**Kick-off memo: tethered inspection ROV**

Diving contractors ask us for a tethered, thruster-driven underwater ROV to inspect hulls, quays and dams before a diver goes in. We expect to build 25 a year.

**Where it works.** Fresh and salt water up to 30 °C, to 100 m deep on a 100 m tether, sealed to IP68. Two people launch it from a small boat: at most 22 kg, and within 650 × 700 × 350 mm (length, width, height) with the lights at any setting.

**What it does**
- Runs at 1 m/s ahead and 0.5 m/s sideways, rises, dives and turns on the spot.
- Stays within 5° of level at full speed, for a steady picture.
- Carries 1 kg of instruments, weighed in water.
- Comes up by itself when power fails.
- Sends 1080p video, looking 40° up and down under the pilot's control.
- Gives at least 2,500 lm, aimed up to 25° up or down by hand before the dive.
- Stops its thrusters within 1 s of losing the pilot's link.

**What it connects to.** The surface unit supplies isolated 400 V DC; the vehicle may draw 1,750 W. The davit hooks into a DIN 580 M8 eye bolt; allow 400 N, about twice the vehicle's weight. Positioning beacons have an M8 stud and must look upward. The tether may be pulled with 600 N.

**Service.** A thruster or a lamp must be changeable on the quay without exposing the electronics.

**Our means.** We are a small subsea workshop with lathes, mills, routers, presses, a welding bay and plastic printers. Regional suppliers do castings, mouldings, extrusions, cut sheet, coatings and circuit boards.

---

**What the brief means in newtons**

At 1 m/s, a box of 0.618 × 0.286 m with a drag coefficient of 1 needs 500 × 0.177 × 1² = 88 N. Sideways at 0.5 m/s, 0.56 × 0.286 m with a coefficient of 2 needs 40 N. At 100 m the water presses with 1 MPa. Fresh water is the worst case for floating, because it lifts least.

**Decisions**

1. **Eight equal thrusters of 36 N.** Four horizontal ones at 45° give 4 × 36 × 0.707 = 102 N both ahead and sideways, if the two that then run in reverse push as hard. Two straight ones and one crosswise would give 72 N and 36 N, both too little. Four more work vertically. Two on the beam could lift, but not correct pitch. I estimate 1.6 N m of pitching moment at full surge, and 40 mm between the centres of buoyancy and gravity, so 7.5 N m per radian of righting. Uncorrected, that is 12°. Four lifting thrusters, 116 mm fore and aft of the middle, correct it with 1.6 / (4 × 0.116) = 3.4 N each.

2. **Lifting thrusters blow through the float.** Outboard of a 530 mm float, two 97 mm nozzles would make 724 mm, over the limit. So the float has four wells, and the nozzles hang below it. Their noses point down: the vehicle floats slightly light, so it mostly pushes itself down, and the jets go up, away from the silt.

3. **Foam above, steel below.** The float is closed-cell foam of 150 kg/m³, 45 mm high at its crown: about 6.7 litres, lifting 5.7 kg net. Six steel blocks of 0.47 kg slide in slots of the bottom plate and trim the vehicle to about 6 N of lift in fresh water. Salt water adds about 5 N, which the thrusters hold.

4. **A frame of 10 mm HDPE plates.** It doesn't corrode and is lighter than water. Side plates tenon into the deck, and 316 angles bolt the corners. The hoist pulls an aluminium cross rib, which is screwed through the deck to a 200 mm bar below. Half of the 400 N reaches each end's angles; beside the deck window, 200 N × 102 mm on 188 mm of 10 mm plate gives about 7 MPa.

5. **One round dry housing.** A flat box wall 128 mm wide and 6 mm thick would see 0.5 × 1 × (128/6)² = 228 MPa. A 140 × 6 mm aluminium tube sees 1 × 69/5 = 14 MPa at its clamp grooves. Each flange has two O-rings in the tube, squeezed by a fifth. The acrylic dome, 58 mm in radius and 5 mm thick, sees 58/(2 × 5) = 6 MPa, and its whole wall stands on the flange.

6. **Flooded motors without shaft seals.** Eight seals at 1 MPa would be eight leaks in waiting. The stator is potted, the magnets are coated, and a 5 mm shaft runs in water-lubricated polymer sleeves. One stainless tube carries stator and sleeves, because the air gap is only 0.4 mm. The thrusters have no gearing.

7. **Drives at mid-height.** Pylons 76 mm high put their axes at z = 158, between the centres of gravity and drag. Each axis passes 69 mm beside the nearest lifting one and out through a side-plate window.

8. **12 V is made on board.** Sent from the surface, 12 V would mean 146 A in the tether. At 400 V, less what the tether loses, the 1,750 W that we may draw take 4.6 A: 100 m of 0.75 mm² loses 4.7 Ω × 4.6 A = 22 V. At 77 g/m and 10 mm diameter the tether just floats.

**Torque, current and heat**

- *Thrusters:* full thrust takes 0.5 N m at 3,000 rpm. The motor gives 0.5 N m at peak, but 0.4 N m continuously, so about 29 N can be sustained.
- *Thrust bearing:* 36 N on 59 mm² of sleeve flange is 0.6 MPa.
- *Camera tilt:* about 30 g at 25 mm needs under 0.01 N m; the servo is rated at 0.1 N m.
- *Lamps:* set by hand, held by two M6 bolts.
- *Supply:* four thrusters at 17 A take 68 A of a 75 A converter. All eight at full thrust and the electronics would draw (1,632 + 52)/0.96 = 1,754 W, 4 W too much. So software adds up the thrusters' power from their shunts and holds the eight together to 1,550 W, which takes 5% of their power and less of their thrust. The vehicle then draws (1,550 + 52)/0.96 = 1,669 W. The four drives alone take 816 W at full thrust, so the limit doesn't slow a run ahead. The converters lose 67 W, which two aluminium shoes lead to the tube wall. I estimate 35 K over the water.

**Making 25 a year**

- HDPE plates and foam: routed, no tooling.
- Top plates, rib, lifting bar, tether anchor, tray: laser-cut aluminium, with threads cut in jigs. The tray is also bent.
- Housing, lamp and rotor parts: turned 6061, hard anodised. Shafts and bearing tubes: turned 316.
- Nozzles, propellers, stator bases, pylons, holders: printed PA12. At 200 nozzles a year, moulds aren't worth making, and printing allows struts and bell mouth in one piece.
- Bought: motors, sleeves, dome, connectors, converters, speed controllers, computer, autopilot, camera, servo, LED modules. The power and routing boards are our own layouts.

**Ten leads and a tether, all aft**

The rear cap has twelve holes for M10 fittings, 30° apart: eight thrusters, two lamps, a vent and a depth sensor. The tether socket sits in the middle. All leads end in wet plugs. Keyholes in the saddles and side plates take a lead with its plug on. The tether's pull goes through a two-legged cord grip into the anchor; the end at the socket stays slack.

**Assembly and service**

1. Build the motors and put them into their nozzles.
2. Bolt four drives on pylons, and the ballast, to the bottom plate.
3. Build the tray on the rear flange, fit and plug in the cap, slide on the tube, then add front flange and dome.
4. Screw rib, saddles, anchor and angles to the deck; add side plates and lifting thrusters.
5. Strap in the housing, hang the lamps, close the bottom, plug in the leads.
6. Add float and top plates; trim in a tank.

Once the leads are unplugged, the cap comes off by its six screws alone. A motor must leave its nozzle for a new propeller.

**Check against the brief**

- Volume, 25 a year: met; no piece of ours needs a mould.
- Size: met, 586 × 618 × 290 mm over the lamps at their worst tilt.
- Mass: met, 19 kg estimated.
- 100 m, IP68: stresses are low, even in the flat rear cap: 1.24 × 1 × (58/12)² = 29 MPa, doubled at the tether hole, against a yield of 240 MPa; to be tested under pressure.
- 100 m tether: met, with at most 22 V lost.
- 30 °C water: to be tested.
- Salt water: the thrusters hold its extra lift. The anode guards only the housing, so corrosion of rotor bases and rib, which touch stainless steel, is to be tested.
- 1 m/s ahead: just missed in continuous running. The 102 N peak beats 88 N, but the sustained 81 N gives about 0.96 m/s, before the tether's drag and any loss of thrust in reverse. Before release, the drives need a motor that carries more than 88/81 × 0.4 = 0.43 N m continuously, by as much as a tank test of those two losses shows; it may cost a new hub and nozzle. The model still has the motor that gives 0.4 N m continuously.
- 0.5 m/s sideways: 102 N against 40 N; to be tested.
- Rising, diving, turning on the spot: met. Sustained, 4 × 29 = 116 N works against at most 11 N of lift, and the drives turn with 4 × 29 × 0.268 = 31 N m.
- Within 5° of level: the thrust is there; control to be tested.
- 1 kg payload: met by weight. Three blocks, 1.24 kg in water, come off for it, and it bolts into their slots, with 42 mm of height below the housing. The cap has no spare connector, so instruments need their own battery.
- Surfacing without power: to be tested after trimming.
- Video: met, 1080p. View: met, 45° each way.
- Light: met, 3,000 lm, aimed 30° each way.
- Stop on lost link: the watchdog acts in 0.5 s; time to notice the loss is to be tested.
- 400 V: met. 1,750 W: met, 1,669 W with the thrusters at their software limit; the other 81 W cover errors in the shunts and in the converters' 96%.
- Hoist, 400 N: met, 7 MPa in the deck, where HDPE yields at about 25 MPa. Tether, 600 N: met for a pull straight aft, about 42 MPa in the anchor of 240 MPa yield; sideways and steep upward pulls are to be tested.
- Eye bolt and beacon: met, an M8 thread for each on top. The beacon's socket is 46 mm high, level with the long plate and clear of the foam. At 40 mm it would end 4 mm below the foam, and a base wider than 30 mm would need a spacer.
- Quayside change: met; thrusters and lamps bolt to the frame, and their leads unplug outside the closed housing.

**Weak spots still open**

- The lamps stand 24 mm ahead of the bottom plate, 50 mm when tilted fully down, and wider than the float, so they meet a wall first. They need guards before release.
- No bar guards the dome; in the middle, the bottom plate reaches only 8 mm past it. One must be added.
- With the camera fully down, the bottom plate enters the picture about 20° below its axis. We must ask the contractors whether that will do; if not, the plate needs a notch.
- The drives' streams graze the lifting inlets by about 6 mm. If the tank shows a loss of lift, the pylons must be shorter.
- Silt will wear the sleeves. How soon they need changing must be measured.

design.py (build123d, millimetres) builds the pieces and their assembly, and ends with product, the parts list, where each made piece names the folder of its shop programs. Its other words: bodies: what moves as one, the first standing still; joins: how the copies of a body hold; joints: a tree, each at 0 in the pose drawn; holds_by: the pair that keeps a setting, or hand, or load; stops: copies that meet at the end of a range; cables: drawn only; order: each copy with the way it comes from, and how far; show: about six seconds of the product at work; yearly: how many are made in a year; spec: the ratings, loads, sizes and flows of such a product; drives: what moves each axis; tools: tool points with their payload; balances: it walks, flies, swims or balances. Part 1 of 3:

FILE: design.py
"""Tethered inspection ROV: foam float, polyethylene frame, eight flooded thrusters, one dry housing, two lamps.

+x points aft, +y to starboard, and the skids stand on z = 0.
"""
import math
from functools import cache

from build123d import *


BASE = (Align.CENTER, Align.CENTER, Align.MIN)
HANG = (Align.CENTER, Align.CENTER, Align.MAX)
SIDES = (1, -1)  # starboard, port

# Metric screws: pitch, clearance hole, socket head, button head (across, high), hexagon key
PITCH = {2: 0.4, 2.5: 0.45, 3: 0.5, 4: 0.7, 5: 0.8, 6: 1, 8: 1.25, 10: 1.5, 12: 1, 16: 2, 18: 1, 44: 1}
CLEAR = {2: 2.4, 2.5: 2.9, 3: 3.4, 4: 4.5, 5: 5.5, 6: 6.6, 8: 9}
CAP_HEAD = {2: 3.8, 2.5: 4.5, 3: 5.5, 4: 7, 5: 8.5, 6: 10}
BUTTON_HEAD = {3: (5.7, 1.65), 5: (9.5, 2.75), 6: (10.5, 3.3)}
KEY = {2: 1.5, 2.5: 2, 3: 2.5, 4: 3, 5: 4, 6: 5, 8: 6}
SUNK_HEAD = 2.24  # ISO 10642: head across, in screw diameters
INSERT_WALL = 0.5
EDGE_BREAK, SMALL_BREAK = 0.5, 0.3

# Float. Outlines are the starboard half, bow first: x, y, corner radius
FLOAT_OUTLINE = [(-180, 70, 150), (-276, 236, 10), (-155, 230, 8), (-148, 265, 8), (232, 256, 20), (254, 242, 12), (254, 203, 25), (178, 82, 150)]
FLOAT_HIGH = 45
CROWN_R, FLOAT_EDGE_R = 1500, 4
WELL_X, WELL_Y = 116, 165
WELL_MOUTH, WELL_THROAT, THROAT_HIGH = 124, 104, 4
WELLS = [(x * WELL_X, y * WELL_Y) for x in (-1, 1) for y in SIDES]
ROW_X, ROW_Y, ROW_D, BOSS_HOLE_D = -61, 81, 20, 30
BOLT_POCKET_D = 12
SPACER_D, SPACER_BORE, SPACER_HOLE, SPACER_HEAD = 8, 5.3, 9, (11.5, 2)
SHORT_SPACER, LONG_SPACER = 22, 38
RIB_X = 4
HORN_BOLTS = [(x, s * y) for x, y in ((-212, 197), (-167, 111), (167, 111), (223, 226)) for s in SIDES]
ROW_BOLTS = [(ROW_X, s * ROW_Y) for s in SIDES]
SIDE_BOLTS = [(RIB_X, s * 250) for s in SIDES]

# Top plates, cross rib and beacon socket
LONG_PLATE = [(-33, 20, 2), (-29, 26, 2), (-29, 108, 2), (-32, 121, 1.5), (31, 151, 1.5), (15, 94, 2), (23, 66, 2), (23, 18, 2), (42, 6, 2)]
SHORT_PLATE = [(-136, 50, 1.5), (-98, 77, 1.5), (-98, 39, 2), (-82, 22, 1.5)]
TOP_PLATE, SEAT_PLAY = 4, 0.5
RIB_THICK, RIB_TENON, RIB_PLAY = 12, 115, 0.4
RIB_HIGH, RIB_LONG, TENON_HIGH = 42, 254, 3
LONG_SCREWS = [(RIB_X, s * y) for y in (65, 120) for s in SIDES]
RIB_DOWELS = [(RIB_X, s * 99) for s in SIDES]
SHORT_SCREWS = [(-126, s * 10) for s in SIDES]
RIB_SCREWS = [(RIB_X, y) for y in (-85, 0, 85)]
RIB_TAP_TOP, RIB_TAP_FOOT, DOWEL_D, DOWEL_DEEP, DOWEL_CLEAR = 14, 16, 4, 8, 4.3
EYE_THREAD, EYE_TAP = 8, 15  # for a DIN 580 M8 eye bolt, over the centre of mass
BOSS_D, BOSS_HIGH, BOSS_THREAD, BOSS_TAP, BOSS_FOOT_TAP = 29, 46, 8, 14, 12  # level with the long plate, so that a wide base clears the foam
BOSS_SCREWS = [(0, s * 9) for s in SIDES]
BAR_SIZE, BAR_THICK = (30, 200), 6

# Frame
PLATE, DECK_TOP, DECK_INSET = 10, 240, 3
DECK_UNDER = DECK_TOP - PLATE
DECK_WINDOW = (88, 0, 44, 150, 15)  # x, y, long, wide, corner
PAD_HIGH, PAD_PITCH, PAD_SIZE = 52, 19, 29  # thruster pad, four M3 on a 19 mm square
SIDE_Y = WELL_Y + PAD_HIGH
SIDE_OUTLINE = [(205, 0, 30), (230, 30, 30), (250, 150, 60), (250, DECK_UNDER, 5)]  # aft half: x, z, radius
SIDE_WINDOW = [(16, 72, 15), (204, 72, 25), (220, 158, 40), (196, 196, 25), (112, 196, 25), (84, 166, 20), (16, 166, 15)]  # a drive's stream passes its high end
HAND_SLOT, HAND_SLOT_Z = (130, 30), 193
LEAD_HOLE_Z, LEAD_HOLE_D, LEAD_NECK = 220, 8, 5  # keyholes, into which a lead is pushed with its plug on
TENON_X, TENON_LONG, TENON_PLAY, RELIEF_R = 40, 40, 0.25, 3.5
BOTTOM_TOP = 30
BOTTOM_UNDER = BOTTOM_TOP - PLATE
BOTTOM_HALF = SIDE_Y - 0.5
# one quarter; its edge stands out past the dome and the drives, and meets a pile before they do
BOTTOM_OUTLINE = [(90, 70, 30), (160, 120, 40), (160, BOTTOM_HALF, 4), (228, BOTTOM_HALF, 10), (268, 185, 20), (268, 118, 30), (208, 50, 60)]
ANGLE_LEG, ANGLE_WALL, ANGLE_LONG, ANGLE_HOLE = 30, 3, 30, 18
DECK_ANGLE_X, BOTTOM_ANGLE_X = 190, 182
BALLAST_SIZE, BALLAST_PITCH = (30, 100, 20), 60
BALLAST_X, BALLAST_SLOT = (-140, -105, -70, 90, 125, 160), (120, 118, 7.5)  # trim weights for 6 N of lift in fresh water; slot: middle, length, width
ANCHOR_OUTLINE = [(120, 46, 6), (180, 70, 20), (225, 70, 25), (246, 30, 20)]
ANCHOR_WINDOW = (203, 0, 38, 104, 8)  # the leads and their marker sleeves lie under it
ANCHOR_THICK, ANCHOR_EYE_D = 6, 10
ANCHOR_EYES = [(234, s * 21) for s in SIDES]
ANCHOR_BOLTS = [(x, s * 36) for x in (132, 160) for s in SIDES]

# Thruster: its axis is z, the nose points up, the pad faces +x with its middle at z = 0
LIFT_Z = 214
DRIVE_X, DRIVE_Y, DRIVE_Z, DRIVE_ANGLE = 222, 157, 158, 45  # between the centres of mass and of drag, with their streams beside the lifting ones
NOZZLE_D, NOZZLE_BORE, NOZZLE_INLET, NOZZLE_EXIT = 97, 78, 27.5, -17.5
DUCT_WALL, FLARE_Z, DIFFUSER, PAD_BOSS_D = 2.5, 15, 1.5, 9
HUB_D, NOSE_TIP, TAIL_TIP, TAIL_TOP = 40, 74, -39, -5
PROP_D, PROP_PITCH, BLADES, BLADE_Z = 76, 80, 3, 7.5
BLADE_ROWS = [(16, 21, 3), (24, 28, 2.4), (32, 31, 2), (39, 25, 1.6)]  # radius, chord, thickness
ARMS, FOOT_WIDE, FOOT_R, FOOT_Z, FOOT_PLAY = 4, 8, (35, 44), (17, 26), 0.2
DUCT_SCREW_Z, DUCT_SEAT_R, TAPPING_PILOT, TAPPING_CLEAR, TAPPING_SEAT = 21, 46.7, 2.3, 3.2, 6
BASE_Z, WEB_Z, RECESS_D, SPIGOT = (21, 38), (24, 27), 34, 1.2
TUBE_END, STATOR_BORE, STATOR_PLAY, TUBE_COLLAR_D = 4, 10, 0.04, 13  # bearing tube
TUBE_BOSS_D, TUBE_SEAT_D, GLUE_PLAY = 14, 10, 0.2  # its seat in the stator base
SLEEVE_BORE, SLEEVE_D, SLEEVE_LONG, SLEEVE_FLANGE_D, SLEEVE_FLANGE = 5.02, 7, 4, 11, 1  # flanged bush 5 x 7 x 5
STATOR_D, STATOR_Z, POST_R, POST_D = 28, (7, 19), 11, 7
LEAD_ANGLE, LEAD_Z, LEAD_D, LEAD_WAY, LEAD_ROOT = 45, 31.5, 6, 6.6, 21
NOSE_SCREW_R, NOSE_SEAT_Z = 13.5, 43
RING_D, RING_BORE, RING_HIGH, MAGNET_BORE, RING_PLAY = 35, 32.6, 20, 28.8, 0.04
ROTOR_DISC, ROTOR_SPIGOT, ROTOR_HUB_D, ROTOR_BORE, PROP_SCREW_R, FLUSH_D = 2, 2, 10, 4, 10, 5
ROTOR_TOP = TUBE_END - SLEEVE_FLANGE
PROP_WALL, PROP_PLAY = 2, 0.3
SHAFT_D, SHAFT_PRESS, SHAFT_TOP, SHAFT_GROOVE = 4.97, 0.03, 46, (4.4, 3.2)  # groove: across, wide
SHAFT_FOOT = -ROTOR_DISC - PROP_WALL
CLIP_BORE, CLIP_D, CLIP_THICK, CLIP_GROOVE = 3.2, 7, 0.6, 0.65  # DIN 6799 3.2
COLLAR_D, COLLAR_HIGH, END_FLOAT = 10, 6, 0.2  # DIN 705 A5, set against a feeler gauge
COLLAR_Z = BASE_Z[1] + SLEEVE_FLANGE + END_FLOAT
PYLON_HIGH = DRIVE_Z - PAD_HIGH - BOTTOM_TOP
PYLON_FOOT, PYLON_SCREWS, PYLON_ROOF = (66, 34), 48, 7

# Dry housing, along x
HOUSING_X, HOUSING_Z = 5, 142
TUBE_D, TUBE_WALL, TUBE_LONG = 140, 6, 260
SEAL_BORE, SEAL_DEEP, MOUTH_BORE, MOUTH_DEEP, LEAD_IN, PLUG_PLAY = 130, 32, 132, 11, 3, 0.2
FLANGE_LIP, FLANGE_PLUG, FLANGE_STEP, FLANGE_BORE = 12, 30, 10, 104  # the face carries the dome's whole wall
PRY_ANGLES, PRY_R, PRY_DEEP, PRY_HIGH = (30, 210), 10, 3.5, 3  # notches in which a blade is twisted against the tube's end
GROOVE_D, GROOVE_WIDE, GROOVE_Z = 125.2, 4, (-18, -25)  # for O-rings 125 x 3
FACE_GROOVE, FACE_GROOVE_DEEP = (116, 121.4), 1.6  # for O-rings 116 x 2
CAP_SCREW_R, CAP_SCREWS, CAP_TAP = 66, 6, 7
LOCK_ANGLES, LOCK_Z, LOCK_TAP, LOCK_SINK = (30, 150, 270), 6, 5, 0.15
CAP_THICK, CAP_SPIGOT = 10, 2
ENTRY_R, ENTRY_D, TETHER_ENTRY_D = 42, 10.2, 16.5  # M10 and M16 bulkhead fittings
ENTRY_ANGLES = range(15, 360, 30)
VENT_ANGLE, DEPTH_ANGLE = 285, 255
ENTRY_SHANK, ENTRY_HEAD, ENTRY_GROOVE = 20, 18, (2.6, 1.5)  # groove for a 2 mm O-ring: wide, deep
ENTRY_FLATS, ENTRY_HEXAGON = {10: 17, 16: 24}, 6
WET_PLUGS = {10: (12, 15.5, 36), 16: (18, 22, 46)}  # by the bulkhead's thread: locking thread, sleeve, length when mated
WET_NOSE, WET_SLEEVE, WET_CUP = 16, (8, 24), 6
ANODE_AT, ANODE_D, ANODE_HIGH, EARTH_AT, BLIND_TAP = (0, -23), 16, 20, (0, 23), 6.5
EARTH_WASHER, EARTH_LUG, LUG_BARREL = 0.6, (8, 0.8, 12), (3.4, 5)  # ring terminal: across, thick, reach; its barrel: across, long
TETHER_D, CORD_D = 10, 4
DOME_R, DOME_WALL, DOME_RIM_D, DOME_RIM, DOME_RING_BORE = 58, 5, 124, 5, 118
DOME_PLAY, DOME_GAP = 0.6, 0.2  # the ring stands off the flange, so that it always bears on the rim
SADDLE_X, SADDLE_THICK, SADDLE_GAP, SADDLE_EAR = 35, 20, 1, 92
SADDLE_BOLT_Y, SADDLE_SCREW_Y, SADDLE_BORE, STRAP_WALL, STRAP_EAR, STRAP_FOOT = 83, 55, 14, 14, 36, 36
CLOCK_D, CLOCK_LONG, CLOCK_PROUD, CLOCK_HOLE = 3, 20, 1.6, (3.2, 2)  # a pin in the front saddle levels the camera; hole: across, deep
WAIST_D, WAIST_PLAY = 138, 0.5  # the clamps sit in two shallow grooves of the tube
SADDLE_WAYS = [(SADDLE_EAR - LEAD_HOLE_D, LEAD_HOLE_Z - 12 * k) for k in (2, 1, 0)]  # y, z of the keyholes
CAP_X = HOUSING_X + TUBE_LONG / 2 + FLANGE_LIP
DOME_X = HOUSING_X - TUBE_LONG / 2 - FLANGE_LIP
TILT_X = DOME_X - DOME_RIM

# Electronics: x as in the vehicle, z from the housing's axis
TRAY_THICK, TRAY_BEND, TRAY_HALF, TRAY_LIP, TRAY_X, TRAY_END = 3, 3, 61, 14, (-92, 90), 97
TRAY_NOSE = [(-102, 35), (-118, 15)]  # x and half width of the two steps
TRAY_LEG, TRAY_TAB, TAB_ROUND, TAB_SCREW, TAB_TAP = (44, 55), 34.5, 5, (49.5, 29), 8.5  # two tabs, screwed to the rear flange's inner end
WINDOW_X, WINDOW_Y, TRAY_WINDOW = -26.5, 26, (8, 22, 2)
TRAY_TOP = TRAY_THICK / 2
STRIP_SIZE, STRIP_Z = (176, 3, 7), 8.5
SHOE_R, SHOE_FLAT, SHOE_DEEP, SHOE_LONG = 62.8, 33, 48, 60  # heat shoes under the tray, beside the converters
SHOE_SCREW, SHOE_TAP, SHOE_PAD, SHOE_PAD_ARC = (20, 44), 10, 1.5, (4, 48)
CONVERTER_X, CONVERTER_SIZE, CONVERTER_HOLES = -62, (61, 58, 12.7), (50.8, 48.3)  # half bricks, set in thermal paste and bolted back to back through the tray
ESC_X, ESC_SIZE, ESC_Y = 78, (32, 17, 5), (-39, -13, 13, 39)
ESC_PAD, CLAMP_Y, CLAMP_SIZE, CLAMP_GAP, CLAMP_X = 0.5, 26, (10, 100, 9), 0.4, (74, 82)
SUPPORT_X, SUPPORT_THICK, SUPPORT_WALL, SUPPORT_PLAY, SUPPORT_ARC = -108, 8, 6, 0.3, 240
SUPPORT_CONE, SUPPORT_SLOPE, SUPPORT_TIP = 22, 30, 3  # lifts a sagging tray into the flange's bore
BOARD = 1.6
POWER_X, POWER_SIZE, POWER_LIFT = 11, (64, 108), 6
POWER_HOLES = [(-26, 50), (8, 50), (-19, -50), (1, -50)]  # staggered, so that the two boards' posts pass each other in the tray
POWER_TERMINAL, POWER_SIGNALS, POWER_FEED = (-24, 7), (-28, 29), (-28, -29)
ROUTING_OUTLINE, ROUTING_LIFT = [(-133, 33, 2), (-93, 33, 2), (-93, 48, 2), (96, 48, 2)], 25
ROUTING_POSTS = [(x, s * y) for x, y in ((-97, 26), (WINDOW_X, 43), (92, 26)) for s in SIDES]
MODULE_LIFT, STANDOFF_D, POST_TAPS = 8, 4.2, {POWER_LIFT: 4, ROUTING_LIFT: 6}
COMPUTER_AT, COMPUTER_HOLES = (-57.5, 0), (58, 49)  # Raspberry Pi pattern
LINK_AT, LINK_HOLES = (64, -14), (40, 30)
PILOT_AT, PILOT_HOLES, PILOT_HEADER = (-113, 0), (30, 30), (2.2, 6.4, 2.1)  # its compass lies far ahead of the thrusters' currents
COMPUTER_JACK, LINK_JACK = (44, 18, 21, 16, 13.5), (-13, -2, 20, 16, 13.5)  # RJ45: x, y, long, wide, high
ROUTING_Z = TRAY_TOP + ROUTING_LIFT
MODULE_Z = ROUTING_Z + MODULE_LIFT
POWER_Z, CONVERTER_TOP = TRAY_TOP + POWER_LIFT, TRAY_TOP + CONVERTER_SIZE[2]
PROBE_X = 116
# Sockets of the routing board: x, y of a level one's mouth, or of an upright one's middle
SOCKETS = {"lamp starboard": (96, 14), "lamp port": (96, -14), "leak": (96, 36.5), "depth": (96, -36.5), "servo": (-133, 26), "computer": (-62, 36), "link": (80, 11),
           "upper signals": (-1, 29), "upper feed": (-1, -29), "lower signals": (-44, -41), "lower feed": (-42, 41)}
ESC_POWER_Y, ESC_SIGNAL_Y = -3.5, 9.5  # sockets beside each controller's middle

# Camera tilt, about the dome's centre
SERVO_X, SERVO_Y, SERVO_HIGH, SERVO_EARS, SERVO_EAR_Y = (-6, 17), (-12, 12), 12, (-8.5, 19.5), (5, 7)
CHEEK_Y, CHEEK, CHEEK_R, HORN_HOLES = 19, 3, 11, 14
CRADLE_X, CRADLE_HIGH, CAMERA_LIFT, CAMERA_HOLES = -15, 34, 3, 28
STAND_SCREWS, STAND_FOOT, SERVO_PLAY = [(SUPPORT_X, s * 9) for s in SIDES], 4, 0.6
PIVOT_BUSH, PIVOT_PLAY, PIVOT_Y = (3.2, 5, 4), 0.4, (-18.5, -13.5)  # bush: bore, across, long
SMALL_PILOT, TILT_RANGE = 1.7, 45

# Lamps: the lamp's axis is z, from its back
LAMP_X, LAMP_Y, LAMP_Z, LAMP_D, LAMP_LONG = -207, 272, 245, 50, 85
LAMP_BARREL, LAMP_THREAD, LAMP_SHOULDER = 66, 44, 76
LAMP_RELIEF, LAMP_SPIGOT = (42, 2), (35, 1.5)  # across, long
LAMP_BORE, LAMP_SEAT, LAMP_ROOM, LAMP_BACK = 30, 32, 24, 14
GLASS_D, GLASS_THICK, GLASS_PLAY, BEZEL_MOUTH, BEZEL_GAP = 40, 5, 0.4, 34, 0.5
BEZEL_RELIEF = (44.6, 2)
GLASS_Z = LAMP_SHOULDER + LAMP_SPIGOT[1]
HINGE_X, HINGE_Z, HINGE_BOSS, LAMP_RANGE = -232, 200, (32, 18), 30
QUADRANT_R, QUADRANT_WIDE, QUADRANT_THICK = 30, 20, 8
HOLDER_WIDE, HOLDER_WALL, HOLDER_SLIT, SLIT_ANGLE, LUG_R, LUG_THICK = 20, 5, 2, -45, 35, 8
HOLDER_AT = (LAMP_Y - SIDE_Y - PLATE, LAMP_Z - HINGE_Z)


# ---------------------------------------------------------------- sketching aids

def rounded(corners):
    """A polygon whose corners (x, y, radius) are rounded."""
    with BuildSketch() as sketch:
        with BuildLine():
            Polyline(*[c[:2] for c in corners], close=True)
        make_face()
        for x, y, radius in corners:
            if radius:
                fillet(sketch.vertices().sort_by_distance((x, y, 0))[0], radius)
    return sketch.sketch


def both_sides(half):
    """A whole outline from its starboard half, anticlockwise."""
    return [(x, -y, r) for x, y, r in half if y] + half[::-1]


def grid(centre, pitch):
    return [(centre[0] + i * pitch[0] / 2, centre[1] + j * pitch[1] / 2) for i in (-1, 1) for j in SIDES]


def polar(radius, angle):
    return radius * math.cos(math.radians(angle)), radius * math.sin(math.radians(angle))


def spun(profile):
    """The section of a turned piece, from its corners (radius, z)."""
    with BuildSketch(Plane.XZ) as sketch:
        with BuildLine():
            Polyline(*profile, close=True)
        make_face()
    return sketch.sketch


def facing(origin, way):
    """A place whose z points along way."""
    return Plane(origin, z_dir=way).location


def sunk_hole(d, depth):
    """Clearance and countersink for an ISO 10642 screw, down from the current places."""
    CounterSinkHole(CLEAR[d] / 2, SUNK_HEAD * d / 2, depth, counter_sink_angle=90)


def lead_in(d, size=EDGE_BREAK):
    """A chamfer at the mouth of a bore, at the current places."""
    Cone(d / 2, d / 2 + size, size, align=HANG, mode=Mode.SUBTRACT)


def tapped_hole(d, depth):
    """A blind thread, with its core hole three pitches deeper, down from the current places."""
    core, drilled = round(d - PITCH[d], 1) / 2, depth + 3 * PITCH[d]
    add(bore(d / 2, depth, core, drilled), mode=Mode.SUBTRACT)


def blind_hole(d, depth):
    """A drilled hole with its point, down from the current places."""
    add(bore(d / 2, depth, d / 2, depth), mode=Mode.SUBTRACT)


@cache
def bore(radius, depth, core, drilled):
    with BuildPart() as tool:
        revolve(spun([(0, 1), (core, 1), (core, -drilled), (0, -drilled - 0.6 * core)]), Axis.Z)
        with Locations((0, 0, 1)):
            Cylinder(radius, depth + 1, align=HANG)
    return tool.part


def crown_z(x):
    return FLOAT_HIGH - CROWN_R + math.sqrt(CROWN_R ** 2 - x ** 2)


def well_r(z):
    return WELL_THROAT / 2 + (WELL_MOUTH - WELL_THROAT) / 2 * (z - THROAT_HIGH) / (crown_z(WELL_X) - THROAT_HIGH)


def plate_seat(half):
    with BuildSketch() as sketch:
        add(rounded(both_sides(half)))
        offset(amount=SEAT_PLAY)
    return sketch.sketch


# ---------------------------------------------------------------- float

BOLT_POCKETS = [(places, d, spacer - SPACER_HEAD[1]) for places, d, spacer in
                ((HORN_BOLTS, BOLT_POCKET_D, SHORT_SPACER), (ROW_BOLTS, ROW_D, SHORT_SPACER), (SIDE_BOLTS + SHORT_SCREWS, BOLT_POCKET_D, LONG_SPACER))]


def make_float():
    with BuildPart() as part:
        extrude(rounded(both_sides(FLOAT_OUTLINE)), amount=FLOAT_HIGH + 1)
        with BuildSketch(Plane.XZ):
            with BuildLine():
                ThreePointArc((-300, crown_z(300)), (0, FLOAT_HIGH), (300, crown_z(300)))
                Polyline((300, crown_z(300)), (300, -1), (-300, -1), (-300, crown_z(300)))
            make_face()
        extrude(amount=300, both=True, mode=Mode.INTERSECT)
        fillet(part.faces().sort_by(Axis.Z)[-1].edges(), FLOAT_EDGE_R)
        # thruster wells: a cone that narrows to the throat
        with Locations(*WELLS):
            Cylinder(WELL_THROAT / 2, THROAT_HIGH, align=BASE, mode=Mode.SUBTRACT)
            with Locations((0, 0, THROAT_HIGH)):
                Cone(WELL_THROAT / 2, well_r(FLOAT_HIGH), FLOAT_HIGH - THROAT_HIGH, align=BASE, mode=Mode.SUBTRACT)
        # level seats of the top plates, and the slot of the cross rib
        for half, floor in ((LONG_PLATE, RIB_HIGH), (SHORT_PLATE, LONG_SPACER)):
            extrude(Pos(0, 0, floor) * plate_seat(half), amount=FLOAT_HIGH, mode=Mode.SUBTRACT)
        with BuildSketch():
            with Locations((RIB_X, 0)):
                SlotCenterToCenter(RIB_LONG, RIB_THICK + 2 * SEAT_PLAY, rotation=90)
            with Locations((ROW_X, 0)):
                Circle(BOSS_HOLE_D / 2)
            with Locations(*HORN_BOLTS, *ROW_BOLTS, *SIDE_BOLTS, *SHORT_SCREWS):
                Circle(SPACER_HOLE / 2)
        extrude(amount=FLOAT_HIGH, mode=Mode.SUBTRACT)
        for places, d, floor in BOLT_POCKETS:
            with Locations(*[(x, y, floor) for x, y in places]):
                Cylinder(d / 2, FLOAT_HIGH, align=BASE, mode=Mode.SUBTRACT)
    return part.part


def long_plate_sketch():
    with BuildSketch() as sketch:
        add(rounded(both_sides(LONG_PLATE)))
        with Locations((RIB_X, 0)):
            RectangleRounded(RIB_THICK + 2 * RIB_PLAY, RIB_TENON + 2 * RIB_PLAY, 0.5, mode=Mode.SUBTRACT)
    return sketch.sketch


def make_long_plate():
    with BuildPart() as part:
        extrude(long_plate_sketch(), amount=TOP_PLATE)
        with Locations(*RIB_DOWELS):
            Hole(DOWEL_CLEAR / 2)
        with Locations(*[(x, y, TOP_PLATE) for x, y in LONG_SCREWS]):
            sunk_hole(4, TOP_PLATE)
    return part.part


def make_short_plate():
    with BuildPart() as part:
        extrude(rounded(both_sides(SHORT_PLATE)), amount=TOP_PLATE)
        with Locations(*[(x, y, TOP_PLATE) for x, y in SHORT_SCREWS]):
            sunk_hole(4, TOP_PLATE)
    return part.part


def rib_outline():
    """The cross rib, lying flat: x across the vehicle, y up."""
    root = RIB_TENON / 2 - 1.5
    half = [(RIB_LONG / 2, 0, 1), (RIB_LONG / 2, RIB_HIGH, 1), (root, RIB_HIGH, RELIEF_R), (root - TENON_HIGH, RIB_HIGH + TENON_HIGH, 1)]
    return rounded(half + [(-x, y, r) for x, y, r in half[::-1]])


def make_cross_rib():
    """The vehicle is hoisted by an eye bolt in the middle of its tenon."""
    with BuildPart() as part:
        extrude(rib_outline(), amount=RIB_THICK)
        with Locations(*[facing((y, RIB_HIGH, RIB_THICK / 2), (0, 1, 0)) for _, y in LONG_SCREWS]):
            tapped_hole(4, RIB_TAP_TOP)
        with Locations(*[facing((y, RIB_HIGH, RIB_THICK / 2), (0, 1, 0)) for _, y in RIB_DOWELS]):
            add(bore(DOWEL_D / 2, DOWEL_DEEP, DOWEL_D / 2, DOWEL_DEEP + 1), mode=Mode.SUBTRACT)
        with Locations(*[facing((y, 0, RIB_THICK / 2), (0, -1, 0)) for _, y in RIB_SCREWS]):
            tapped_hole(5, RIB_TAP_FOOT)
        with Locations(facing((0, RIB_HIGH + TENON_HIGH, RIB_THICK / 2), (0, 1, 0))):
            tapped_hole(EYE_THREAD, EYE_TAP)
    return part.part


def make_spacer(length):
    """Its head holds the float down, and its shank carries the bolt's pull past the foam."""
    with BuildPart() as part:
        Cylinder(SPACER_D / 2, length, align=BASE)
        chamfer(part.edges().sort_by(Axis.Z)[0], EDGE_BREAK)
        with Locations((0, 0, length)):
            Cylinder(SPACER_HEAD[0] / 2, SPACER_HEAD[1], align=HANG)
        Hole(SPACER_BORE / 2)
    return part.part


def make_short_spacer():
    return make_spacer(SHORT_SPACER)


def make_long_spacer():
    return make_spacer(LONG_SPACER)


def make_beacon_socket():
    """Its M8 thread takes a strobe or a positioning beacon; two screws keep it from turning."""
    with BuildPart() as part:
        Cylinder(BOSS_D / 2, BOSS_HIGH, align=BASE)
        chamfer(part.edges().filter_by(GeomType.CIRCLE), 1)
        with Locations((0, 0, BOSS_HIGH)):
            tapped_hole(BOSS_THREAD, BOSS_TAP)
        with Locations(*[facing((x, y, 0), (0, 0, -1)) for x, y in BOSS_SCREWS]):
            tapped_hole(4, BOSS_FOOT_TAP)
    return part.part


def lifting_bar_sketch():
    with BuildSketch() as sketch:
        RectangleRounded(*BAR_SIZE, 8)
    return sketch.sketch


def make_lifting_bar():
    """Lies under the deck, and spreads the cross rib's pull over it."""
    with BuildPart() as part:
        extrude(lifting_bar_sketch(), amount=BAR_THICK)
        with Locations(*[facing((0, y, 0), (0, 0, -1)) for _, y in RIB_SCREWS]):
            sunk_hole(5, BAR_THICK)
    return part.part


# ---------------------------------------------------------------- frame

DECK_ANGLE_BOLTS = grid((0, 0), (2 * DECK_ANGLE_X, 2 * (SIDE_Y - ANGLE_HOLE)))
BOTTOM_ANGLE_BOLTS = grid((0, 0), (2 * BOTTOM_ANGLE_X, 2 * (SIDE_Y - ANGLE_HOLE)))
SADDLE_SCREWS = grid((0, 0), (2 * SADDLE_X, 2 * SADDLE_SCREW_Y))
SOCKET_SCREWS = [(ROW_X + x, y) for x, y in BOSS_SCREWS]
FOOT_SCREWS = [(s * SADDLE_X, 0) for s in (-1, 1)]
MORTISES = grid((0, 0), (2 * TENON_X, 2 * SIDE_Y + PLATE))
FLOAT_BOLTS = HORN_BOLTS + ROW_BOLTS + SIDE_BOLTS
DRIVE_PLACES = grid((0, 0), (2 * DRIVE_X, 2 * DRIVE_Y))
# each horizontal thruster's nose points to a window of its side plate, and its tail to its end of the vehicle
DRIVE_WAYS = [Vector(-math.copysign(polar(1, DRIVE_ANGLE)[0], x), math.copysign(polar(1, DRIVE_ANGLE)[1], y), 0) for x, y in DRIVE_PLACES]
PYLON_BOLTS = [(x + s * w.X * PYLON_SCREWS / 2, y + s * w.Y * PYLON_SCREWS / 2) for (x, y), w in zip(DRIVE_PLACES, DRIVE_WAYS) for s in SIDES]
SIDE_PAD_HOLES = [p for x in (-WELL_X, WELL_X) for p in grid((x, LIFT_Z), (PAD_PITCH, PAD_PITCH))]
SIDE_HINGE_HOLES, SIDE_QUADRANT_HOLES = ([(s * HINGE_X, z) for s in SIDES] for z in (HINGE_Z, HINGE_Z - QUADRANT_R))
SIDE_ANGLE_HOLES = [(s * x, z) for x, z in ((DECK_ANGLE_X, DECK_UNDER - ANGLE_HOLE), (BOTTOM_ANGLE_X, BOTTOM_TOP + ANGLE_HOLE)) for s in (-1, 1)]


def keyhole(reach, thick):
    """A way for a lead, whose neck opens toward +x."""
    with BuildPart() as tool:
        with BuildSketch():
            Circle(LEAD_HOLE_D / 2)
            Rectangle(reach, LEAD_NECK, align=(Align.MIN, Align.CENTER))
        extrude(amount=thick)
    return tool.part


def deck_sketch():
    long, wide = TENON_LONG + 2 * TENON_PLAY, PLATE + 2 * TENON_PLAY
    with BuildSketch() as sketch:
        add(rounded(both_sides(FLOAT_OUTLINE)))
        offset(amount=-DECK_INSET)
        with Locations(*WELLS):
            Circle(WELL_THROAT / 2, mode=Mode.SUBTRACT)
        with Locations(DECK_WINDOW[:2]):
            RectangleRounded(*DECK_WINDOW[2:], mode=Mode.SUBTRACT)
        with Locations(*MORTISES):
            Rectangle(long, wide, mode=Mode.SUBTRACT)
            with GridLocations(long - 2 * RELIEF_R, wide, 2, 2):
                Circle(RELIEF_R, mode=Mode.SUBTRACT)
    return sketch.sketch


def make_deck():
    with BuildPart() as part:
        extrude(deck_sketch(), amount=PLATE)
        with Locations(*FLOAT_BOLTS):
            Hole(5 / 2 + INSERT_WALL)
        with Locations(*SHORT_SCREWS):
            Hole(4 / 2 + INSERT_WALL)
        with Locations(*[(x, y, PLATE) for x, y in DECK_ANGLE_BOLTS + SADDLE_SCREWS + ANCHOR_BOLTS]):
            sunk_hole(5, PLATE)
        with Locations(*[facing((x, y, 0), (0, 0, -1)) for x, y in SOCKET_SCREWS]):
            sunk_hole(4, PLATE)
        with Locations(*RIB_SCREWS):
            Hole(CLEAR[5] / 2)
    return part.part


def side_sketch():
    """A side plate, lying flat with its outside up: y is the vehicle's z. Both ends are alike, so one plate serves both sides."""
    with BuildSketch() as sketch:
        add(rounded(SIDE_OUTLINE + [(-x, z, r) for x, z, r in SIDE_OUTLINE[::-1]]))
        with Locations(*[(s * TENON_X, DECK_UNDER) for s in SIDES]):
            Rectangle(TENON_LONG, 2 * PLATE)
            with GridLocations(TENON_LONG + 2 * RELIEF_R, 0, 2, 1):
                Circle(RELIEF_R, mode=Mode.SUBTRACT)
        add(rounded(SIDE_WINDOW), mode=Mode.SUBTRACT)
        add(rounded([(-x, z, r) for x, z, r in SIDE_WINDOW[::-1]]), mode=Mode.SUBTRACT)
        with Locations((0, HAND_SLOT_Z)):
            SlotOverall(*HAND_SLOT, mode=Mode.SUBTRACT)
    return sketch.sketch


def make_side_plate():
    with BuildPart() as part:
        extrude(side_sketch(), amount=PLATE)
        with Locations(*[(x, z, PLATE) for x, z in SIDE_PAD_HOLES]):
            sunk_hole(3, PLATE)
        with Locations(*[(x, z, PLATE) for x, z in SIDE_ANGLE_HOLES]):
            sunk_hole(5, PLATE)
        with Locations(*SIDE_HINGE_HOLES):
            Hole(CLEAR[6] / 2)
        with Locations(*SIDE_QUADRANT_HOLES):
            Hole(6 / 2 + INSERT_WALL)
        with Locations(Location((0, LEAD_HOLE_Z), -90)):
            add(keyhole(LEAD_HOLE_Z - HAND_SLOT_Z, PLATE), mode=Mode.SUBTRACT)
    return part.part


def bottom_sketch():
    half = [(-x, y, r) for x, y, r in BOTTOM_OUTLINE[::-1]] + BOTTOM_OUTLINE
    with BuildSketch() as sketch:
        add(rounded(both_sides(half)))
        with GridLocations(2 * BALLAST_SLOT[0], BALLAST_PITCH, 2, 2):
            SlotCenterToCenter(*BALLAST_SLOT[1:], mode=Mode.SUBTRACT)
    return sketch.sketch


def make_bottom_plate():
    with BuildPart() as part:
        extrude(bottom_sketch(), amount=PLATE)
        with Locations(*[facing((x, y, 0), (0, 0, -1)) for x, y in BOTTOM_ANGLE_BOLTS + PYLON_BOLTS + FOOT_SCREWS]):
            sunk_hole(5, PLATE)
    return part.part


def make_corner_angle():
    with BuildPart() as part:
        with BuildSketch():
            Rectangle(ANGLE_LEG, ANGLE_WALL, align=Align.MIN)
            Rectangle(ANGLE_WALL, ANGLE_LEG, align=Align.MIN)
        extrude(amount=ANGLE_LONG / 2, both=True)
        with Locations(facing((ANGLE_HOLE, 0, 0), (0, -1, 0)), facing((0, ANGLE_HOLE, 0), (-1, 0, 0))):
            Hole(CLEAR[5] / 2, ANGLE_WALL)
    return part.part


def make_ballast():
    with BuildPart() as part:
        Box(*BALLAST_SIZE, align=BASE)
        with GridLocations(0, BALLAST_PITCH, 1, 2):
            Hole(6 / 2)
    return part.part


def anchor_sketch():
    with BuildSketch() as sketch:
        add(rounded(both_sides(ANCHOR_OUTLINE)))
        with Locations(ANCHOR_WINDOW[:2]):
            RectangleRounded(*ANCHOR_WINDOW[2:], mode=Mode.SUBTRACT)
        with Locations(*ANCHOR_EYES):
            Circle(ANCHOR_EYE_D / 2, mode=Mode.SUBTRACT)
        with Locations(*ANCHOR_BOLTS):
            Circle(6 / 2, mode=Mode.SUBTRACT)
    return sketch.sketch


def make_tether_anchor():
    with BuildPart() as part:
        extrude(anchor_sketch(), amount=ANCHOR_THICK)
    return part.part


def make_eye_bush():
    with BuildPart() as part:
        Cylinder(ANCHOR_EYE_D / 2 + 2, 1.5, align=BASE)
        Cylinder(ANCHOR_EYE_D / 2, ANCHOR_THICK + 1, align=HANG)
        Hole(ANCHOR_EYE_D / 2 - 1.5)
    return part.part


def saddle_sketch():
    """The upper half of a housing clamp, about the housing's axis."""
    with BuildSketch() as sketch:
        with Locations((0, SADDLE_GAP)):
            RectangleRounded(2 * SADDLE_EAR, DECK_UNDER - HOUSING_Z - SADDLE_GAP, 2, align=(Align.CENTER, Align.MIN))
        Circle(WAIST_D / 2, mode=Mode.SUBTRACT)
    return sketch.sketch


def make_saddle():
    with BuildPart() as part:
        extrude(saddle_sketch(), amount=SADDLE_THICK)
        with Locations(*[Location((s * y, z - HOUSING_Z), 90 - 90 * s) for y, z in SADDLE_WAYS for s in SIDES]):
            add(keyhole(2 * LEAD_HOLE_D, SADDLE_THICK), mode=Mode.SUBTRACT)
        with Locations(*[facing((s * SADDLE_SCREW_Y, DECK_UNDER - HOUSING_Z, SADDLE_THICK / 2), (0, 1, 0)) for s in SIDES],
                       *[facing((s * SADDLE_BOLT_Y, SADDLE_GAP, SADDLE_THICK / 2), (0, -1, 0)) for s in SIDES]):
            blind_hole(5 + 2 * INSERT_WALL, SADDLE_BORE)
        with Locations(facing((0, DECK_UNDER - HOUSING_Z, SADDLE_THICK / 2), (0, 1, 0))):
            Hole(CLOCK_D / 2, WAIST_D / 2)
    return part.part


def strap_sketch():
    """The lower half of a housing clamp, with a foot that steadies the bottom plate."""
    with BuildSketch() as sketch:
        Circle(TUBE_D / 2 + STRAP_WALL)
        RectangleRounded(2 * SADDLE_EAR + 2, 2 * STRAP_EAR, 2)
        RectangleRounded(STRAP_FOOT, 2 * (HOUSING_Z - BOTTOM_TOP), 2)
        fillet(sketch.vertices().filter_by(lambda v: abs(math.hypot(v.X, v.Y) - TUBE_D / 2 - STRAP_WALL) < 0.01 and v.Y < -1), 4.5)
        Circle(WAIST_D / 2, mode=Mode.SUBTRACT)
        Rectangle(4 * TUBE_D, TUBE_D, align=(Align.CENTER, Align.MIN), mode=Mode.SUBTRACT)
    return sketch.sketch


def make_strap():
    with BuildPart() as part:
        extrude(strap_sketch(), amount=SADDLE_THICK)
        with Locations(*[facing((s * SADDLE_BOLT_Y, 0, SADDLE_THICK / 2), (0, 1, 0)) for s in SIDES]):
            Hole(CLEAR[5] / 2, TUBE_D)
        with Locations(facing((0, BOTTOM_TOP - HOUSING_Z, SADDLE_THICK / 2), (0, -1, 0))):
            blind_hole(5 + 2 * INSERT_WALL, SADDLE_BORE)
    return part.part


def make_pylon():
    """Lifts a horizontal thruster to the height at which it doesn't pitch the vehicle; x lies along the thruster."""
    with BuildPart() as part:
        with BuildSketch():
            RectangleRounded(*PYLON_FOOT, 12)
        with BuildSketch(Plane.XY.offset(PYLON_HIGH)):
            RectangleRounded(PAD_SIZE + 2, PAD_SIZE + 2, 5)
        loft()
        with GridLocations(PAD_PITCH, PAD_PITCH, 2, 2):
            Hole(CLEAR[3] / 2)
            Cylinder(6.5 / 2, PYLON_HIGH - PYLON_ROOF, align=BASE, mode=Mode.SUBTRACT)
        with GridLocations(PYLON_SCREWS, 0, 2, 1):
            Cylinder(5 / 2 + INSERT_WALL, 12, align=BASE, mode=Mode.SUBTRACT)
        Cylinder(7, PYLON_HIGH, align=BASE, mode=Mode.SUBTRACT)
    return part.part


# ---------------------------------------------------------------- thruster

def ogive(radius, foot, tip, point):
    """The section of a cone that leaves a cylinder at z = foot; point: 0 a round tip, 1 a sharp one."""
    high = tip - foot
    with BuildSketch(Plane.XZ) as sketch:
        with BuildLine():
            Bezier((radius, foot), (radius, foot + 0.55 * high), (0.45 * radius, tip - 0.25 * point * high), (0, tip))
            Polyline((0, tip), (0, foot), (radius, foot))
        make_face()
    return sketch.sketch


def across(radius):
    """A section square to the radius along x; its own x lies round the axis and its y along it."""
    return Plane((radius, 0, 0), x_dir=(0, 1, 0), z_dir=(1, 0, 0))


@cache
def vane(root, end):
    """A streamlined arm between two sections (radius, middle z, chord, thickness)."""
    with BuildPart() as part:
        for radius, z, chord, thick in (root, end):
            with BuildSketch(across(radius)):
                with Locations((0, z)):
                    SlotOverall(chord, thick, rotation=90)
        loft()
    return part.part


def duct_section(wall):
    """The room within the duct's inside (wall 0) or outside: a bell mouth, the throat and a short diffuser."""
    throat, lip = NOZZLE_BORE / 2 + wall, (NOZZLE_D / 2, NOZZLE_INLET - wall)
    with BuildSketch(Plane.XZ) as sketch:
        with BuildLine():
            Polyline(*([lip] if wall else []), (NOZZLE_D / 2, NOZZLE_INLET), (0, NOZZLE_INLET), (0, NOZZLE_EXIT), (throat + DIFFUSER, NOZZLE_EXIT), (throat, TAIL_TOP), (throat, FLARE_Z))
            TangentArc((throat, FLARE_Z), lip, tangent=(0, 1))
        make_face()
    return sketch.sketch


def make_nozzle():
    inner = NOZZLE_BORE / 2
    with BuildPart() as part:
        revolve(duct_section(DUCT_WALL), Axis.Z)
        with PolarLocations(inner - 2, ARMS):
            with Locations((0, 0, FOOT_Z[0] - DUCT_WALL)):
                Box(DUCT_SEAT_R - inner + 2, FOOT_WIDE + 2 * DUCT_WALL, FOOT_Z[1] - FOOT_Z[0] + 1.5, align=(Align.MIN, Align.CENTER, Align.MIN))
        # mounting pad: four bosses, tied by a frame of ribs
        with BuildSketch(across(PAD_HIGH)):
            Rectangle(PAD_PITCH + DUCT_WALL, PAD_PITCH + DUCT_WALL)
            Rectangle(PAD_PITCH - DUCT_WALL, PAD_PITCH - DUCT_WALL, mode=Mode.SUBTRACT)
            with GridLocations(PAD_PITCH, PAD_PITCH, 2, 2):
                Circle(PAD_BOSS_D / 2)
        extrude(amount=inner - PAD_HIGH - 3)
        revolve(duct_section(0), Axis.Z, mode=Mode.SUBTRACT)
        # tail cone on four struts
        revolve(ogive(HUB_D / 2, TAIL_TOP, TAIL_TIP, 1), Axis.Z)
        with PolarLocations(0, ARMS, start_angle=45):
            add(vane((15, -12, 11, 3), (inner + 2, -11.5, 8, 3)))
        revolve(ogive(HUB_D / 2 - DUCT_WALL, TAIL_TOP, TAIL_TIP + 5, 1), Axis.Z, mode=Mode.SUBTRACT)
        Cylinder(1.5, -TAIL_TIP + 1, align=HANG, mode=Mode.SUBTRACT)  # vent
        # recesses and screws for the stator base's feet
        with PolarLocations(0, ARMS):
            with Locations((FOOT_R[1] + FOOT_PLAY, 0, FOOT_Z[0])):
                Box(10, FOOT_WIDE + 2 * FOOT_PLAY, 12, align=(Align.MAX, Align.CENTER, Align.MIN), mode=Mode.SUBTRACT)
            with Locations(facing((DUCT_SEAT_R, 0, DUCT_SCREW_Z), (1, 0, 0))):
                Hole(TAPPING_CLEAR / 2, DUCT_WALL + 0.2)
        with Locations(across(PAD_HIGH)):
            with GridLocations(PAD_PITCH, PAD_PITCH, 2, 2):
                Hole(3 / 2 + INSERT_WALL, 8)
    return part.part


NOSE_SCREWS = [polar(NOSE_SCREW_R, LEAD_ANGLE + a) for a in (90, 270)]
POST_AT = polar(POST_R, LEAD_ANGLE)


def make_stator_base():
    hub, recess, boss = HUB_D / 2, RECESS_D / 2, TUBE_BOSS_D / 2
    with BuildPart() as part:
        revolve(spun([(0, WEB_Z[0]), (recess, WEB_Z[0]), (recess, BASE_Z[0]), (hub, BASE_Z[0]), (hub, BASE_Z[1]), (recess, BASE_Z[1]), (recess, WEB_Z[1]),
                      (boss, WEB_Z[1]), (boss, BASE_Z[1]), (0, BASE_Z[1])]), Axis.Z)
        with PolarLocations(0, ARMS):
            add(vane((hub - 2, 28.5, 14, 4), (FOOT_R[0] + 1, DUCT_SCREW_Z, 7.5, 4)))
            with Locations((FOOT_R[0], 0, FOOT_Z[0])):
                Box(FOOT_R[1] - FOOT_R[0], FOOT_WIDE, FOOT_Z[1] - FOOT_Z[0], align=(Align.MIN, Align.CENTER, Align.MIN))
            with Locations(facing((FOOT_R[1], 0, DUCT_SCREW_Z), (1, 0, 0))):
                Hole(TAPPING_PILOT / 2, 8)
        with Locations(*[(x, y, WEB_Z[1]) for x, y in NOSE_SCREWS]):
            Cylinder(4, BASE_Z[1] - SPIGOT - WEB_Z[1], align=BASE)
            Hole(TAPPING_PILOT / 2)
        Hole(TUBE_SEAT_D / 2)
        with Locations(facing((0, 0, WEB_Z[0]), (0, 0, -1))):
            lead_in(TUBE_SEAT_D, SMALL_BREAK)
        # the stator's terminal post comes through the web, and its lead slides up a slot between two arms
        with Locations(POST_AT):
            Hole(POST_D / 2 + 0.2)
        with BuildSketch(Rot(0, 0, LEAD_ANGLE) * across(hub + 1).location):
            with Locations((0, (LEAD_Z + STATOR_Z[0]) / 2)):
                SlotCenterToCenter(LEAD_Z - STATOR_Z[0], LEAD_WAY, rotation=90)
        extrude(amount=POST_R - hub - 1, mode=Mode.SUBTRACT)
    return part.part


STATOR_SEAT_R, TUBE_SHANK_R = (STATOR_BORE - STATOR_PLAY) / 2, (TUBE_SEAT_D - GLUE_PLAY) / 2
TUBE_FRONT = [(STATOR_SEAT_R - SMALL_BREAK, TUBE_END), (STATOR_SEAT_R, TUBE_END + SMALL_BREAK), (STATOR_SEAT_R, STATOR_Z[1]), (TUBE_COLLAR_D / 2, STATOR_Z[1])]
TUBE_BACK = [(TUBE_SHANK_R - SMALL_BREAK, BASE_Z[1]), (TUBE_SHANK_R, BASE_Z[1] - SMALL_BREAK), (TUBE_SHANK_R, WEB_Z[0]), (TUBE_COLLAR_D / 2, WEB_Z[0])]


def make_bearing_tube():
    """Carries the stator and both sleeves on one axis, and so keeps the motor's air gap."""
    with BuildPart() as part:
        revolve(spun([(0, TUBE_END), *TUBE_FRONT, *TUBE_BACK[::-1], (0, BASE_Z[1])]), Axis.Z)
        Hole(SLEEVE_D / 2)
        with Locations((0, 0, BASE_Z[1]), facing((0, 0, TUBE_END), (0, 0, -1))):
            lead_in(SLEEVE_D, SMALL_BREAK)
    return part.part


def make_nose_cone():
    foot = BASE_Z[1]
    with BuildPart() as part:
        revolve(ogive(HUB_D / 2, foot, NOSE_TIP, 0), Axis.Z)
        with Locations((0, 0, foot)):
            Cylinder(RECESS_D / 2 - 0.2, SPIGOT, align=HANG)
        chamfer(part.edges().sort_by(Axis.Z)[0], SMALL_BREAK)
        with BuildPart(mode=Mode.SUBTRACT):
            revolve(ogive(RECESS_D / 2 - 2, foot - SPIGOT, NOSE_TIP - 4, 0), Axis.Z)
            with Locations(*NOSE_SCREWS):
                Cylinder(TAPPING_SEAT / 2 + 1.5, NOSE_TIP, align=BASE, mode=Mode.SUBTRACT)
        with Locations(*[(x, y, NOSE_TIP) for x, y in NOSE_SCREWS]):
            CounterBoreHole(TAPPING_CLEAR / 2, TAPPING_SEAT / 2, NOSE_TIP - NOSE_SEAT_Z, NOSE_TIP)
    return part.part


def make_propeller(hand):
    """hand: 1 right, -1 left. The cup-shaped hub slips over the magnet ring."""
    with BuildPart() as blade:
        for radius, chord, thick in BLADE_ROWS:
            with BuildSketch(across(radius)):
                with Locations((0, BLADE_Z)):
                    SlotOverall(chord, thick, rotation=hand * math.degrees(math.atan(PROP_PITCH / (2 * math.pi * radius))))
        loft()
        Cylinder(PROP_D / 2, 4 * RING_HIGH, mode=Mode.INTERSECT)
    with BuildPart() as part:
        with Locations((0, 0, SHAFT_FOOT)):
            Cylinder(HUB_D / 2, RING_HIGH - SHAFT_FOOT, align=BASE)
        with PolarLocations(0, BLADES):
            add(blade.part)
        with Locations((0, 0, -ROTOR_DISC)):
            Cylinder((RING_D + PROP_PLAY) / 2, 2 * RING_HIGH, align=BASE, mode=Mode.SUBTRACT)
        with Locations((0, 0, RING_HIGH)):
            lead_in(RING_D + PROP_PLAY)
        Hole(CLIP_D / 2 + 1)
        with PolarLocations(PROP_SCREW_R, 2):
            Hole(CLEAR[3] / 2)
        with PolarLocations(PROP_SCREW_R, 2, start_angle=90):
            Hole(FLUSH_D / 2)
    return part.part


def make_right_propeller():
    return make_propeller(1)


def make_left_propeller():
    return make_propeller(-1)


RING_SEAT_R = (RING_BORE - RING_PLAY) / 2
ROTOR_PROFILE = [(ROTOR_HUB_D / 2, ROTOR_TOP), (ROTOR_HUB_D / 2, ROTOR_SPIGOT), (RING_SEAT_R - SMALL_BREAK, ROTOR_SPIGOT), (RING_SEAT_R, ROTOR_SPIGOT - SMALL_BREAK),
                 (RING_SEAT_R, 0), (RING_D / 2, 0), (RING_D / 2, -ROTOR_DISC)]

def make_rotor_base():
    with BuildPart() as part:
        revolve(spun([(0, ROTOR_TOP), *ROTOR_PROFILE, (0, -ROTOR_DISC)]), Axis.Z)
        Hole(ROTOR_BORE / 2)
        with Locations((0, 0, ROTOR_TOP)):
            lead_in(ROTOR_BORE, SMALL_BREAK)
        with PolarLocations(PROP_SCREW_R, 2):
            Hole(3 / 2)
        with PolarLocations(PROP_SCREW_R, 2, start_angle=90):
            Hole(FLUSH_D / 2)
    return part.part


def make_shaft():
    with BuildPart() as part:
        with Locations((0, 0, ROTOR_TOP)):
            Cylinder(SHAFT_D / 2, SHAFT_TOP - ROTOR_TOP, align=BASE)
            Cylinder((ROTOR_BORE + SHAFT_PRESS) / 2, ROTOR_TOP - SHAFT_FOOT, align=HANG)
        ends = part.edges().filter_by(GeomType.CIRCLE).sort_by(Axis.Z)
        chamfer([ends[0], ends[-1]], 0.4)
        # the collar's set screw bears in a groove, so that its burr clears the sleeves; a clip keeps the rotor on its press seat
        with BuildSketch(Plane.XZ):
            with Locations((CLIP_BORE / 2, -ROTOR_DISC)):
                Rectangle(1, CLIP_GROOVE, align=(Align.MIN, Align.MAX))
            with Locations((SHAFT_GROOVE[0] / 2, COLLAR_Z + COLLAR_HIGH / 2)):
                Rectangle(1, SHAFT_GROOVE[1], align=(Align.MIN, Align.CENTER))
        revolve(axis=Axis.Z, mode=Mode.SUBTRACT)
    return part.part


def make_stator():
    """Nine wound teeth, potted, with the post in which the lead is joined, and the lead's root."""
    with BuildPart() as part:
        with BuildSketch(Plane.XY.offset(STATOR_Z[0])):
            Circle(STATOR_D / 2)
            with PolarLocations(STATOR_D / 2, 9, start_angle=LEAD_ANGLE + 20):
                Rectangle(3, 1.6, mode=Mode.SUBTRACT)
        extrude(amount=STATOR_Z[1] - STATOR_Z[0])
        with BuildSketch(Plane.XY.offset(STATOR_Z[0] - 2)):
            with PolarLocations(9.7, 9, start_angle=LEAD_ANGLE):
                RectangleRounded(5, 4.6, 1.5)
        extrude(amount=STATOR_Z[1] - STATOR_Z[0] + 4)
        with Locations((*POST_AT, RING_HIGH + 0.3)):
            Cylinder(POST_D / 2, LEAD_Z + POST_D / 2 - RING_HIGH - 0.3, align=BASE)
        with Locations(facing((*POST_AT, LEAD_Z), (*polar(1, LEAD_ANGLE), 0))):
            Cylinder(LEAD_D / 2, LEAD_ROOT - POST_R, align=BASE)
        Hole(STATOR_BORE / 2)
    return part.part


def make_magnet_ring():
    with BuildPart() as part:
        with BuildSketch(Plane.XY.offset(STATOR_Z[0] - 1)):
            with PolarLocations(MAGNET_BORE / 2, 12):
                Rectangle(2.2, 6, align=(Align.MIN, Align.CENTER))
        extrude(amount=STATOR_Z[1] - STATOR_Z[0] + 1.5)
        with BuildSketch():
            Circle(RING_D / 2)
            Circle(RING_BORE / 2, mode=Mode.SUBTRACT)
        extrude(amount=RING_HIGH)
    return part.part


def make_sleeve():
    with BuildPart() as part:
        Cylinder(SLEEVE_FLANGE_D / 2, SLEEVE_FLANGE, align=BASE)
        Cylinder(SLEEVE_D / 2 + 0.02, SLEEVE_LONG, align=HANG)  # sold oversize for an H7 seat
        Hole(SLEEVE_BORE / 2)
    return part.part


def make_collar():
    with BuildPart() as part:
        Cylinder(COLLAR_D / 2, COLLAR_HIGH)
        Hole(5 / 2)
        with Locations(facing((COLLAR_D / 2, 0, 0), (1, 0, 0))):
            Hole(3 / 2, COLLAR_D / 2)
    return part.part


# ---------------------------------------------------------------- dry housing

TUBE_INSIDE = TUBE_D - 2 * TUBE_WALL
# a tube's end from its face inward (radius, depth): the mouth lets the O-rings pass the screw holes untouched
TUBE_MOUTH = [(MOUTH_BORE / 2 + EDGE_BREAK, 0), (MOUTH_BORE / 2, EDGE_BREAK), (MOUTH_BORE / 2, MOUTH_DEEP), (SEAL_BORE / 2, MOUTH_DEEP + LEAD_IN),
              (SEAL_BORE / 2, SEAL_DEEP), (TUBE_INSIDE / 2, SEAL_DEEP + LEAD_IN)]
PLUG_R, STEP_R = (SEAL_BORE - PLUG_PLAY) / 2, (MOUTH_BORE - PLUG_PLAY) / 2
FLANGE_PROFILE = [(PLUG_R - 0.7, -FLANGE_PLUG), (PLUG_R, 2 - FLANGE_PLUG), (PLUG_R, -FLANGE_STEP - 1), (STEP_R, -FLANGE_STEP), (STEP_R, 0), (TUBE_D / 2, 0), (TUBE_D / 2, FLANGE_LIP)]
CAP_HOLES = [polar(CAP_SCREW_R, 360 * k / CAP_SCREWS) for k in range(CAP_SCREWS)]
ENTRIES = {a: polar(ENTRY_R, a) for a in ENTRY_ANGLES}
TAB_SCREWS = [(s * TAB_SCREW[0], TAB_SCREW[1]) for s in SIDES]


def radial(radius, angle, z):
    return facing((*polar(radius, angle), z), (*polar(1, angle), 0))


def make_housing_tube():
    half = TUBE_LONG / 2
    with BuildPart() as part:
        revolve(spun([(TUBE_D / 2, -half), (TUBE_D / 2, half), *[(r, half - deep) for r, deep in TUBE_MOUTH], *[(r, deep - half) for r, deep in TUBE_MOUTH[::-1]]]), Axis.Z)
        with BuildSketch(Plane.XZ):
            with Locations(*[(WAIST_D / 2, s * SADDLE_X - HOUSING_X) for s in SIDES]):
                Rectangle(TUBE_WALL, SADDLE_THICK + 2 * WAIST_PLAY, align=(Align.MIN, Align.CENTER))
        revolve(axis=Axis.Z, mode=Mode.SUBTRACT)
        with Locations(*[radial(TUBE_D / 2, a, s * (half - LOCK_Z)) for a in LOCK_ANGLES for s in SIDES]):
            CounterSinkHole(CLEAR[3] / 2, SUNK_HEAD * 3 / 2 + LOCK_SINK, TUBE_WALL, counter_sink_angle=90)
        with Locations(radial(WAIST_D / 2, 90, -SADDLE_X - HOUSING_X)):
            blind_hole(*CLOCK_HOLE)
    return part.part


def make_end_flange():
    with BuildPart() as part:
        revolve(spun([(FLANGE_BORE / 2, -FLANGE_PLUG), *FLANGE_PROFILE, (FLANGE_BORE / 2, FLANGE_LIP)]), Axis.Z)
        chamfer(part.edges().filter_by(GeomType.CIRCLE).filter_by(lambda e: abs(e.radius - FLANGE_BORE / 2) < 0.01), EDGE_BREAK)
        with BuildSketch(Plane.XZ):
            with Locations(*[(GROOVE_D / 2, z) for z in GROOVE_Z]):
                Rectangle(5, GROOVE_WIDE, align=(Align.MIN, Align.CENTER))
        revolve(axis=Axis.Z, mode=Mode.SUBTRACT)
        with BuildSketch(Plane.XY.offset(FLANGE_LIP)):
            Circle(FACE_GROOVE[1] / 2)
            Circle(FACE_GROOVE[0] / 2, mode=Mode.SUBTRACT)
        extrude(amount=-FACE_GROOVE_DEEP, mode=Mode.SUBTRACT)
        with Locations(*[(x, y, FLANGE_LIP) for x, y in CAP_HOLES]):
            tapped_hole(3, CAP_TAP)
        with Locations(*[radial(STEP_R, a, -LOCK_Z) for a in LOCK_ANGLES]):
            tapped_hole(3, LOCK_TAP)
        with Locations(*[facing((x, y, -FLANGE_PLUG), (0, 0, -1)) for x, y in TAB_SCREWS]):
            tapped_hole(4, TAB_TAP)
        with Locations(*[polar(TUBE_D / 2 - PRY_DEEP + PRY_R, a) for a in PRY_ANGLES]):
            Cylinder(PRY_R, PRY_HIGH, align=BASE, mode=Mode.SUBTRACT)
    return part.part


def make_rear_cap():
    with BuildPart() as part:
        Cylinder(TUBE_D / 2, CAP_THICK, align=BASE)
        Cylinder((FLANGE_BORE - PLUG_PLAY) / 2, CAP_SPIGOT, align=HANG)
        rims = part.edges().filter_by(GeomType.CIRCLE).sort_by(Axis.Z)
        chamfer([rims[0], rims[-1]], EDGE_BREAK)
        Hole(TETHER_ENTRY_D / 2)
        with Locations(*ENTRIES.values()):
            Hole(ENTRY_D / 2)
        with Locations(*CAP_HOLES):
            Hole(CLEAR[3] / 2)
        with Locations(facing((*EARTH_AT, -CAP_SPIGOT), (0, 0, -1)), (*ANODE_AT, CAP_THICK)):
            tapped_hole(4, BLIND_TAP)
    return part.part


DOME_SEAT_R = (DOME_RIM_D + DOME_PLAY) / 2
DOME_RING_BORES = [(DOME_SEAT_R + SMALL_BREAK, DOME_GAP), (DOME_SEAT_R, DOME_GAP + SMALL_BREAK), (DOME_SEAT_R, DOME_RIM), (DOME_RING_BORE / 2, DOME_RIM), (DOME_RING_BORE / 2, CAP_THICK)]


def make_dome_ring():
    with BuildPart() as part:
        revolve(spun([*DOME_RING_BORES, (TUBE_D / 2, CAP_THICK), (TUBE_D / 2, DOME_GAP)]), Axis.Z)
        chamfer(part.faces().sort_by(Axis.Z)[-1].edges(), EDGE_BREAK)
        with Locations(*CAP_HOLES):
            Hole(CLEAR[3] / 2)
    return part.part


def make_dome():
    inner = DOME_R - DOME_WALL
    with BuildPart() as part:
        with BuildSketch(Plane.XZ):
            with BuildLine():
                Polyline((inner, DOME_RIM), (inner, 0), (DOME_RIM_D / 2, 0), (DOME_RIM_D / 2, DOME_RIM), (DOME_R, DOME_RIM))
                CenterArc((0, DOME_RIM), DOME_R, 0, 90)
                CenterArc((0, DOME_RIM), inner, 0, 90)
                Line((0, DOME_RIM + inner), (0, DOME_RIM + DOME_R))
            make_face()
        revolve(axis=Axis.Z)
    return part.part


def make_bulkhead(thread):
    """A hollow bolt's hexagon and shank, with the groove of a face seal between them."""
    with BuildPart() as part:
        with BuildSketch():
            RegularPolygon(ENTRY_FLATS[thread] / 2, 6, major_radius=False)
        extrude(amount=ENTRY_HEXAGON)
        Cylinder(thread / 2, ENTRY_SHANK + (thread - 10) / 3, align=HANG)
        with BuildSketch():
            Circle(thread / 2 + ENTRY_GROOVE[0])
            Circle(thread / 2, mode=Mode.SUBTRACT)
        extrude(amount=ENTRY_GROOVE[1], mode=Mode.SUBTRACT)
    return part.part
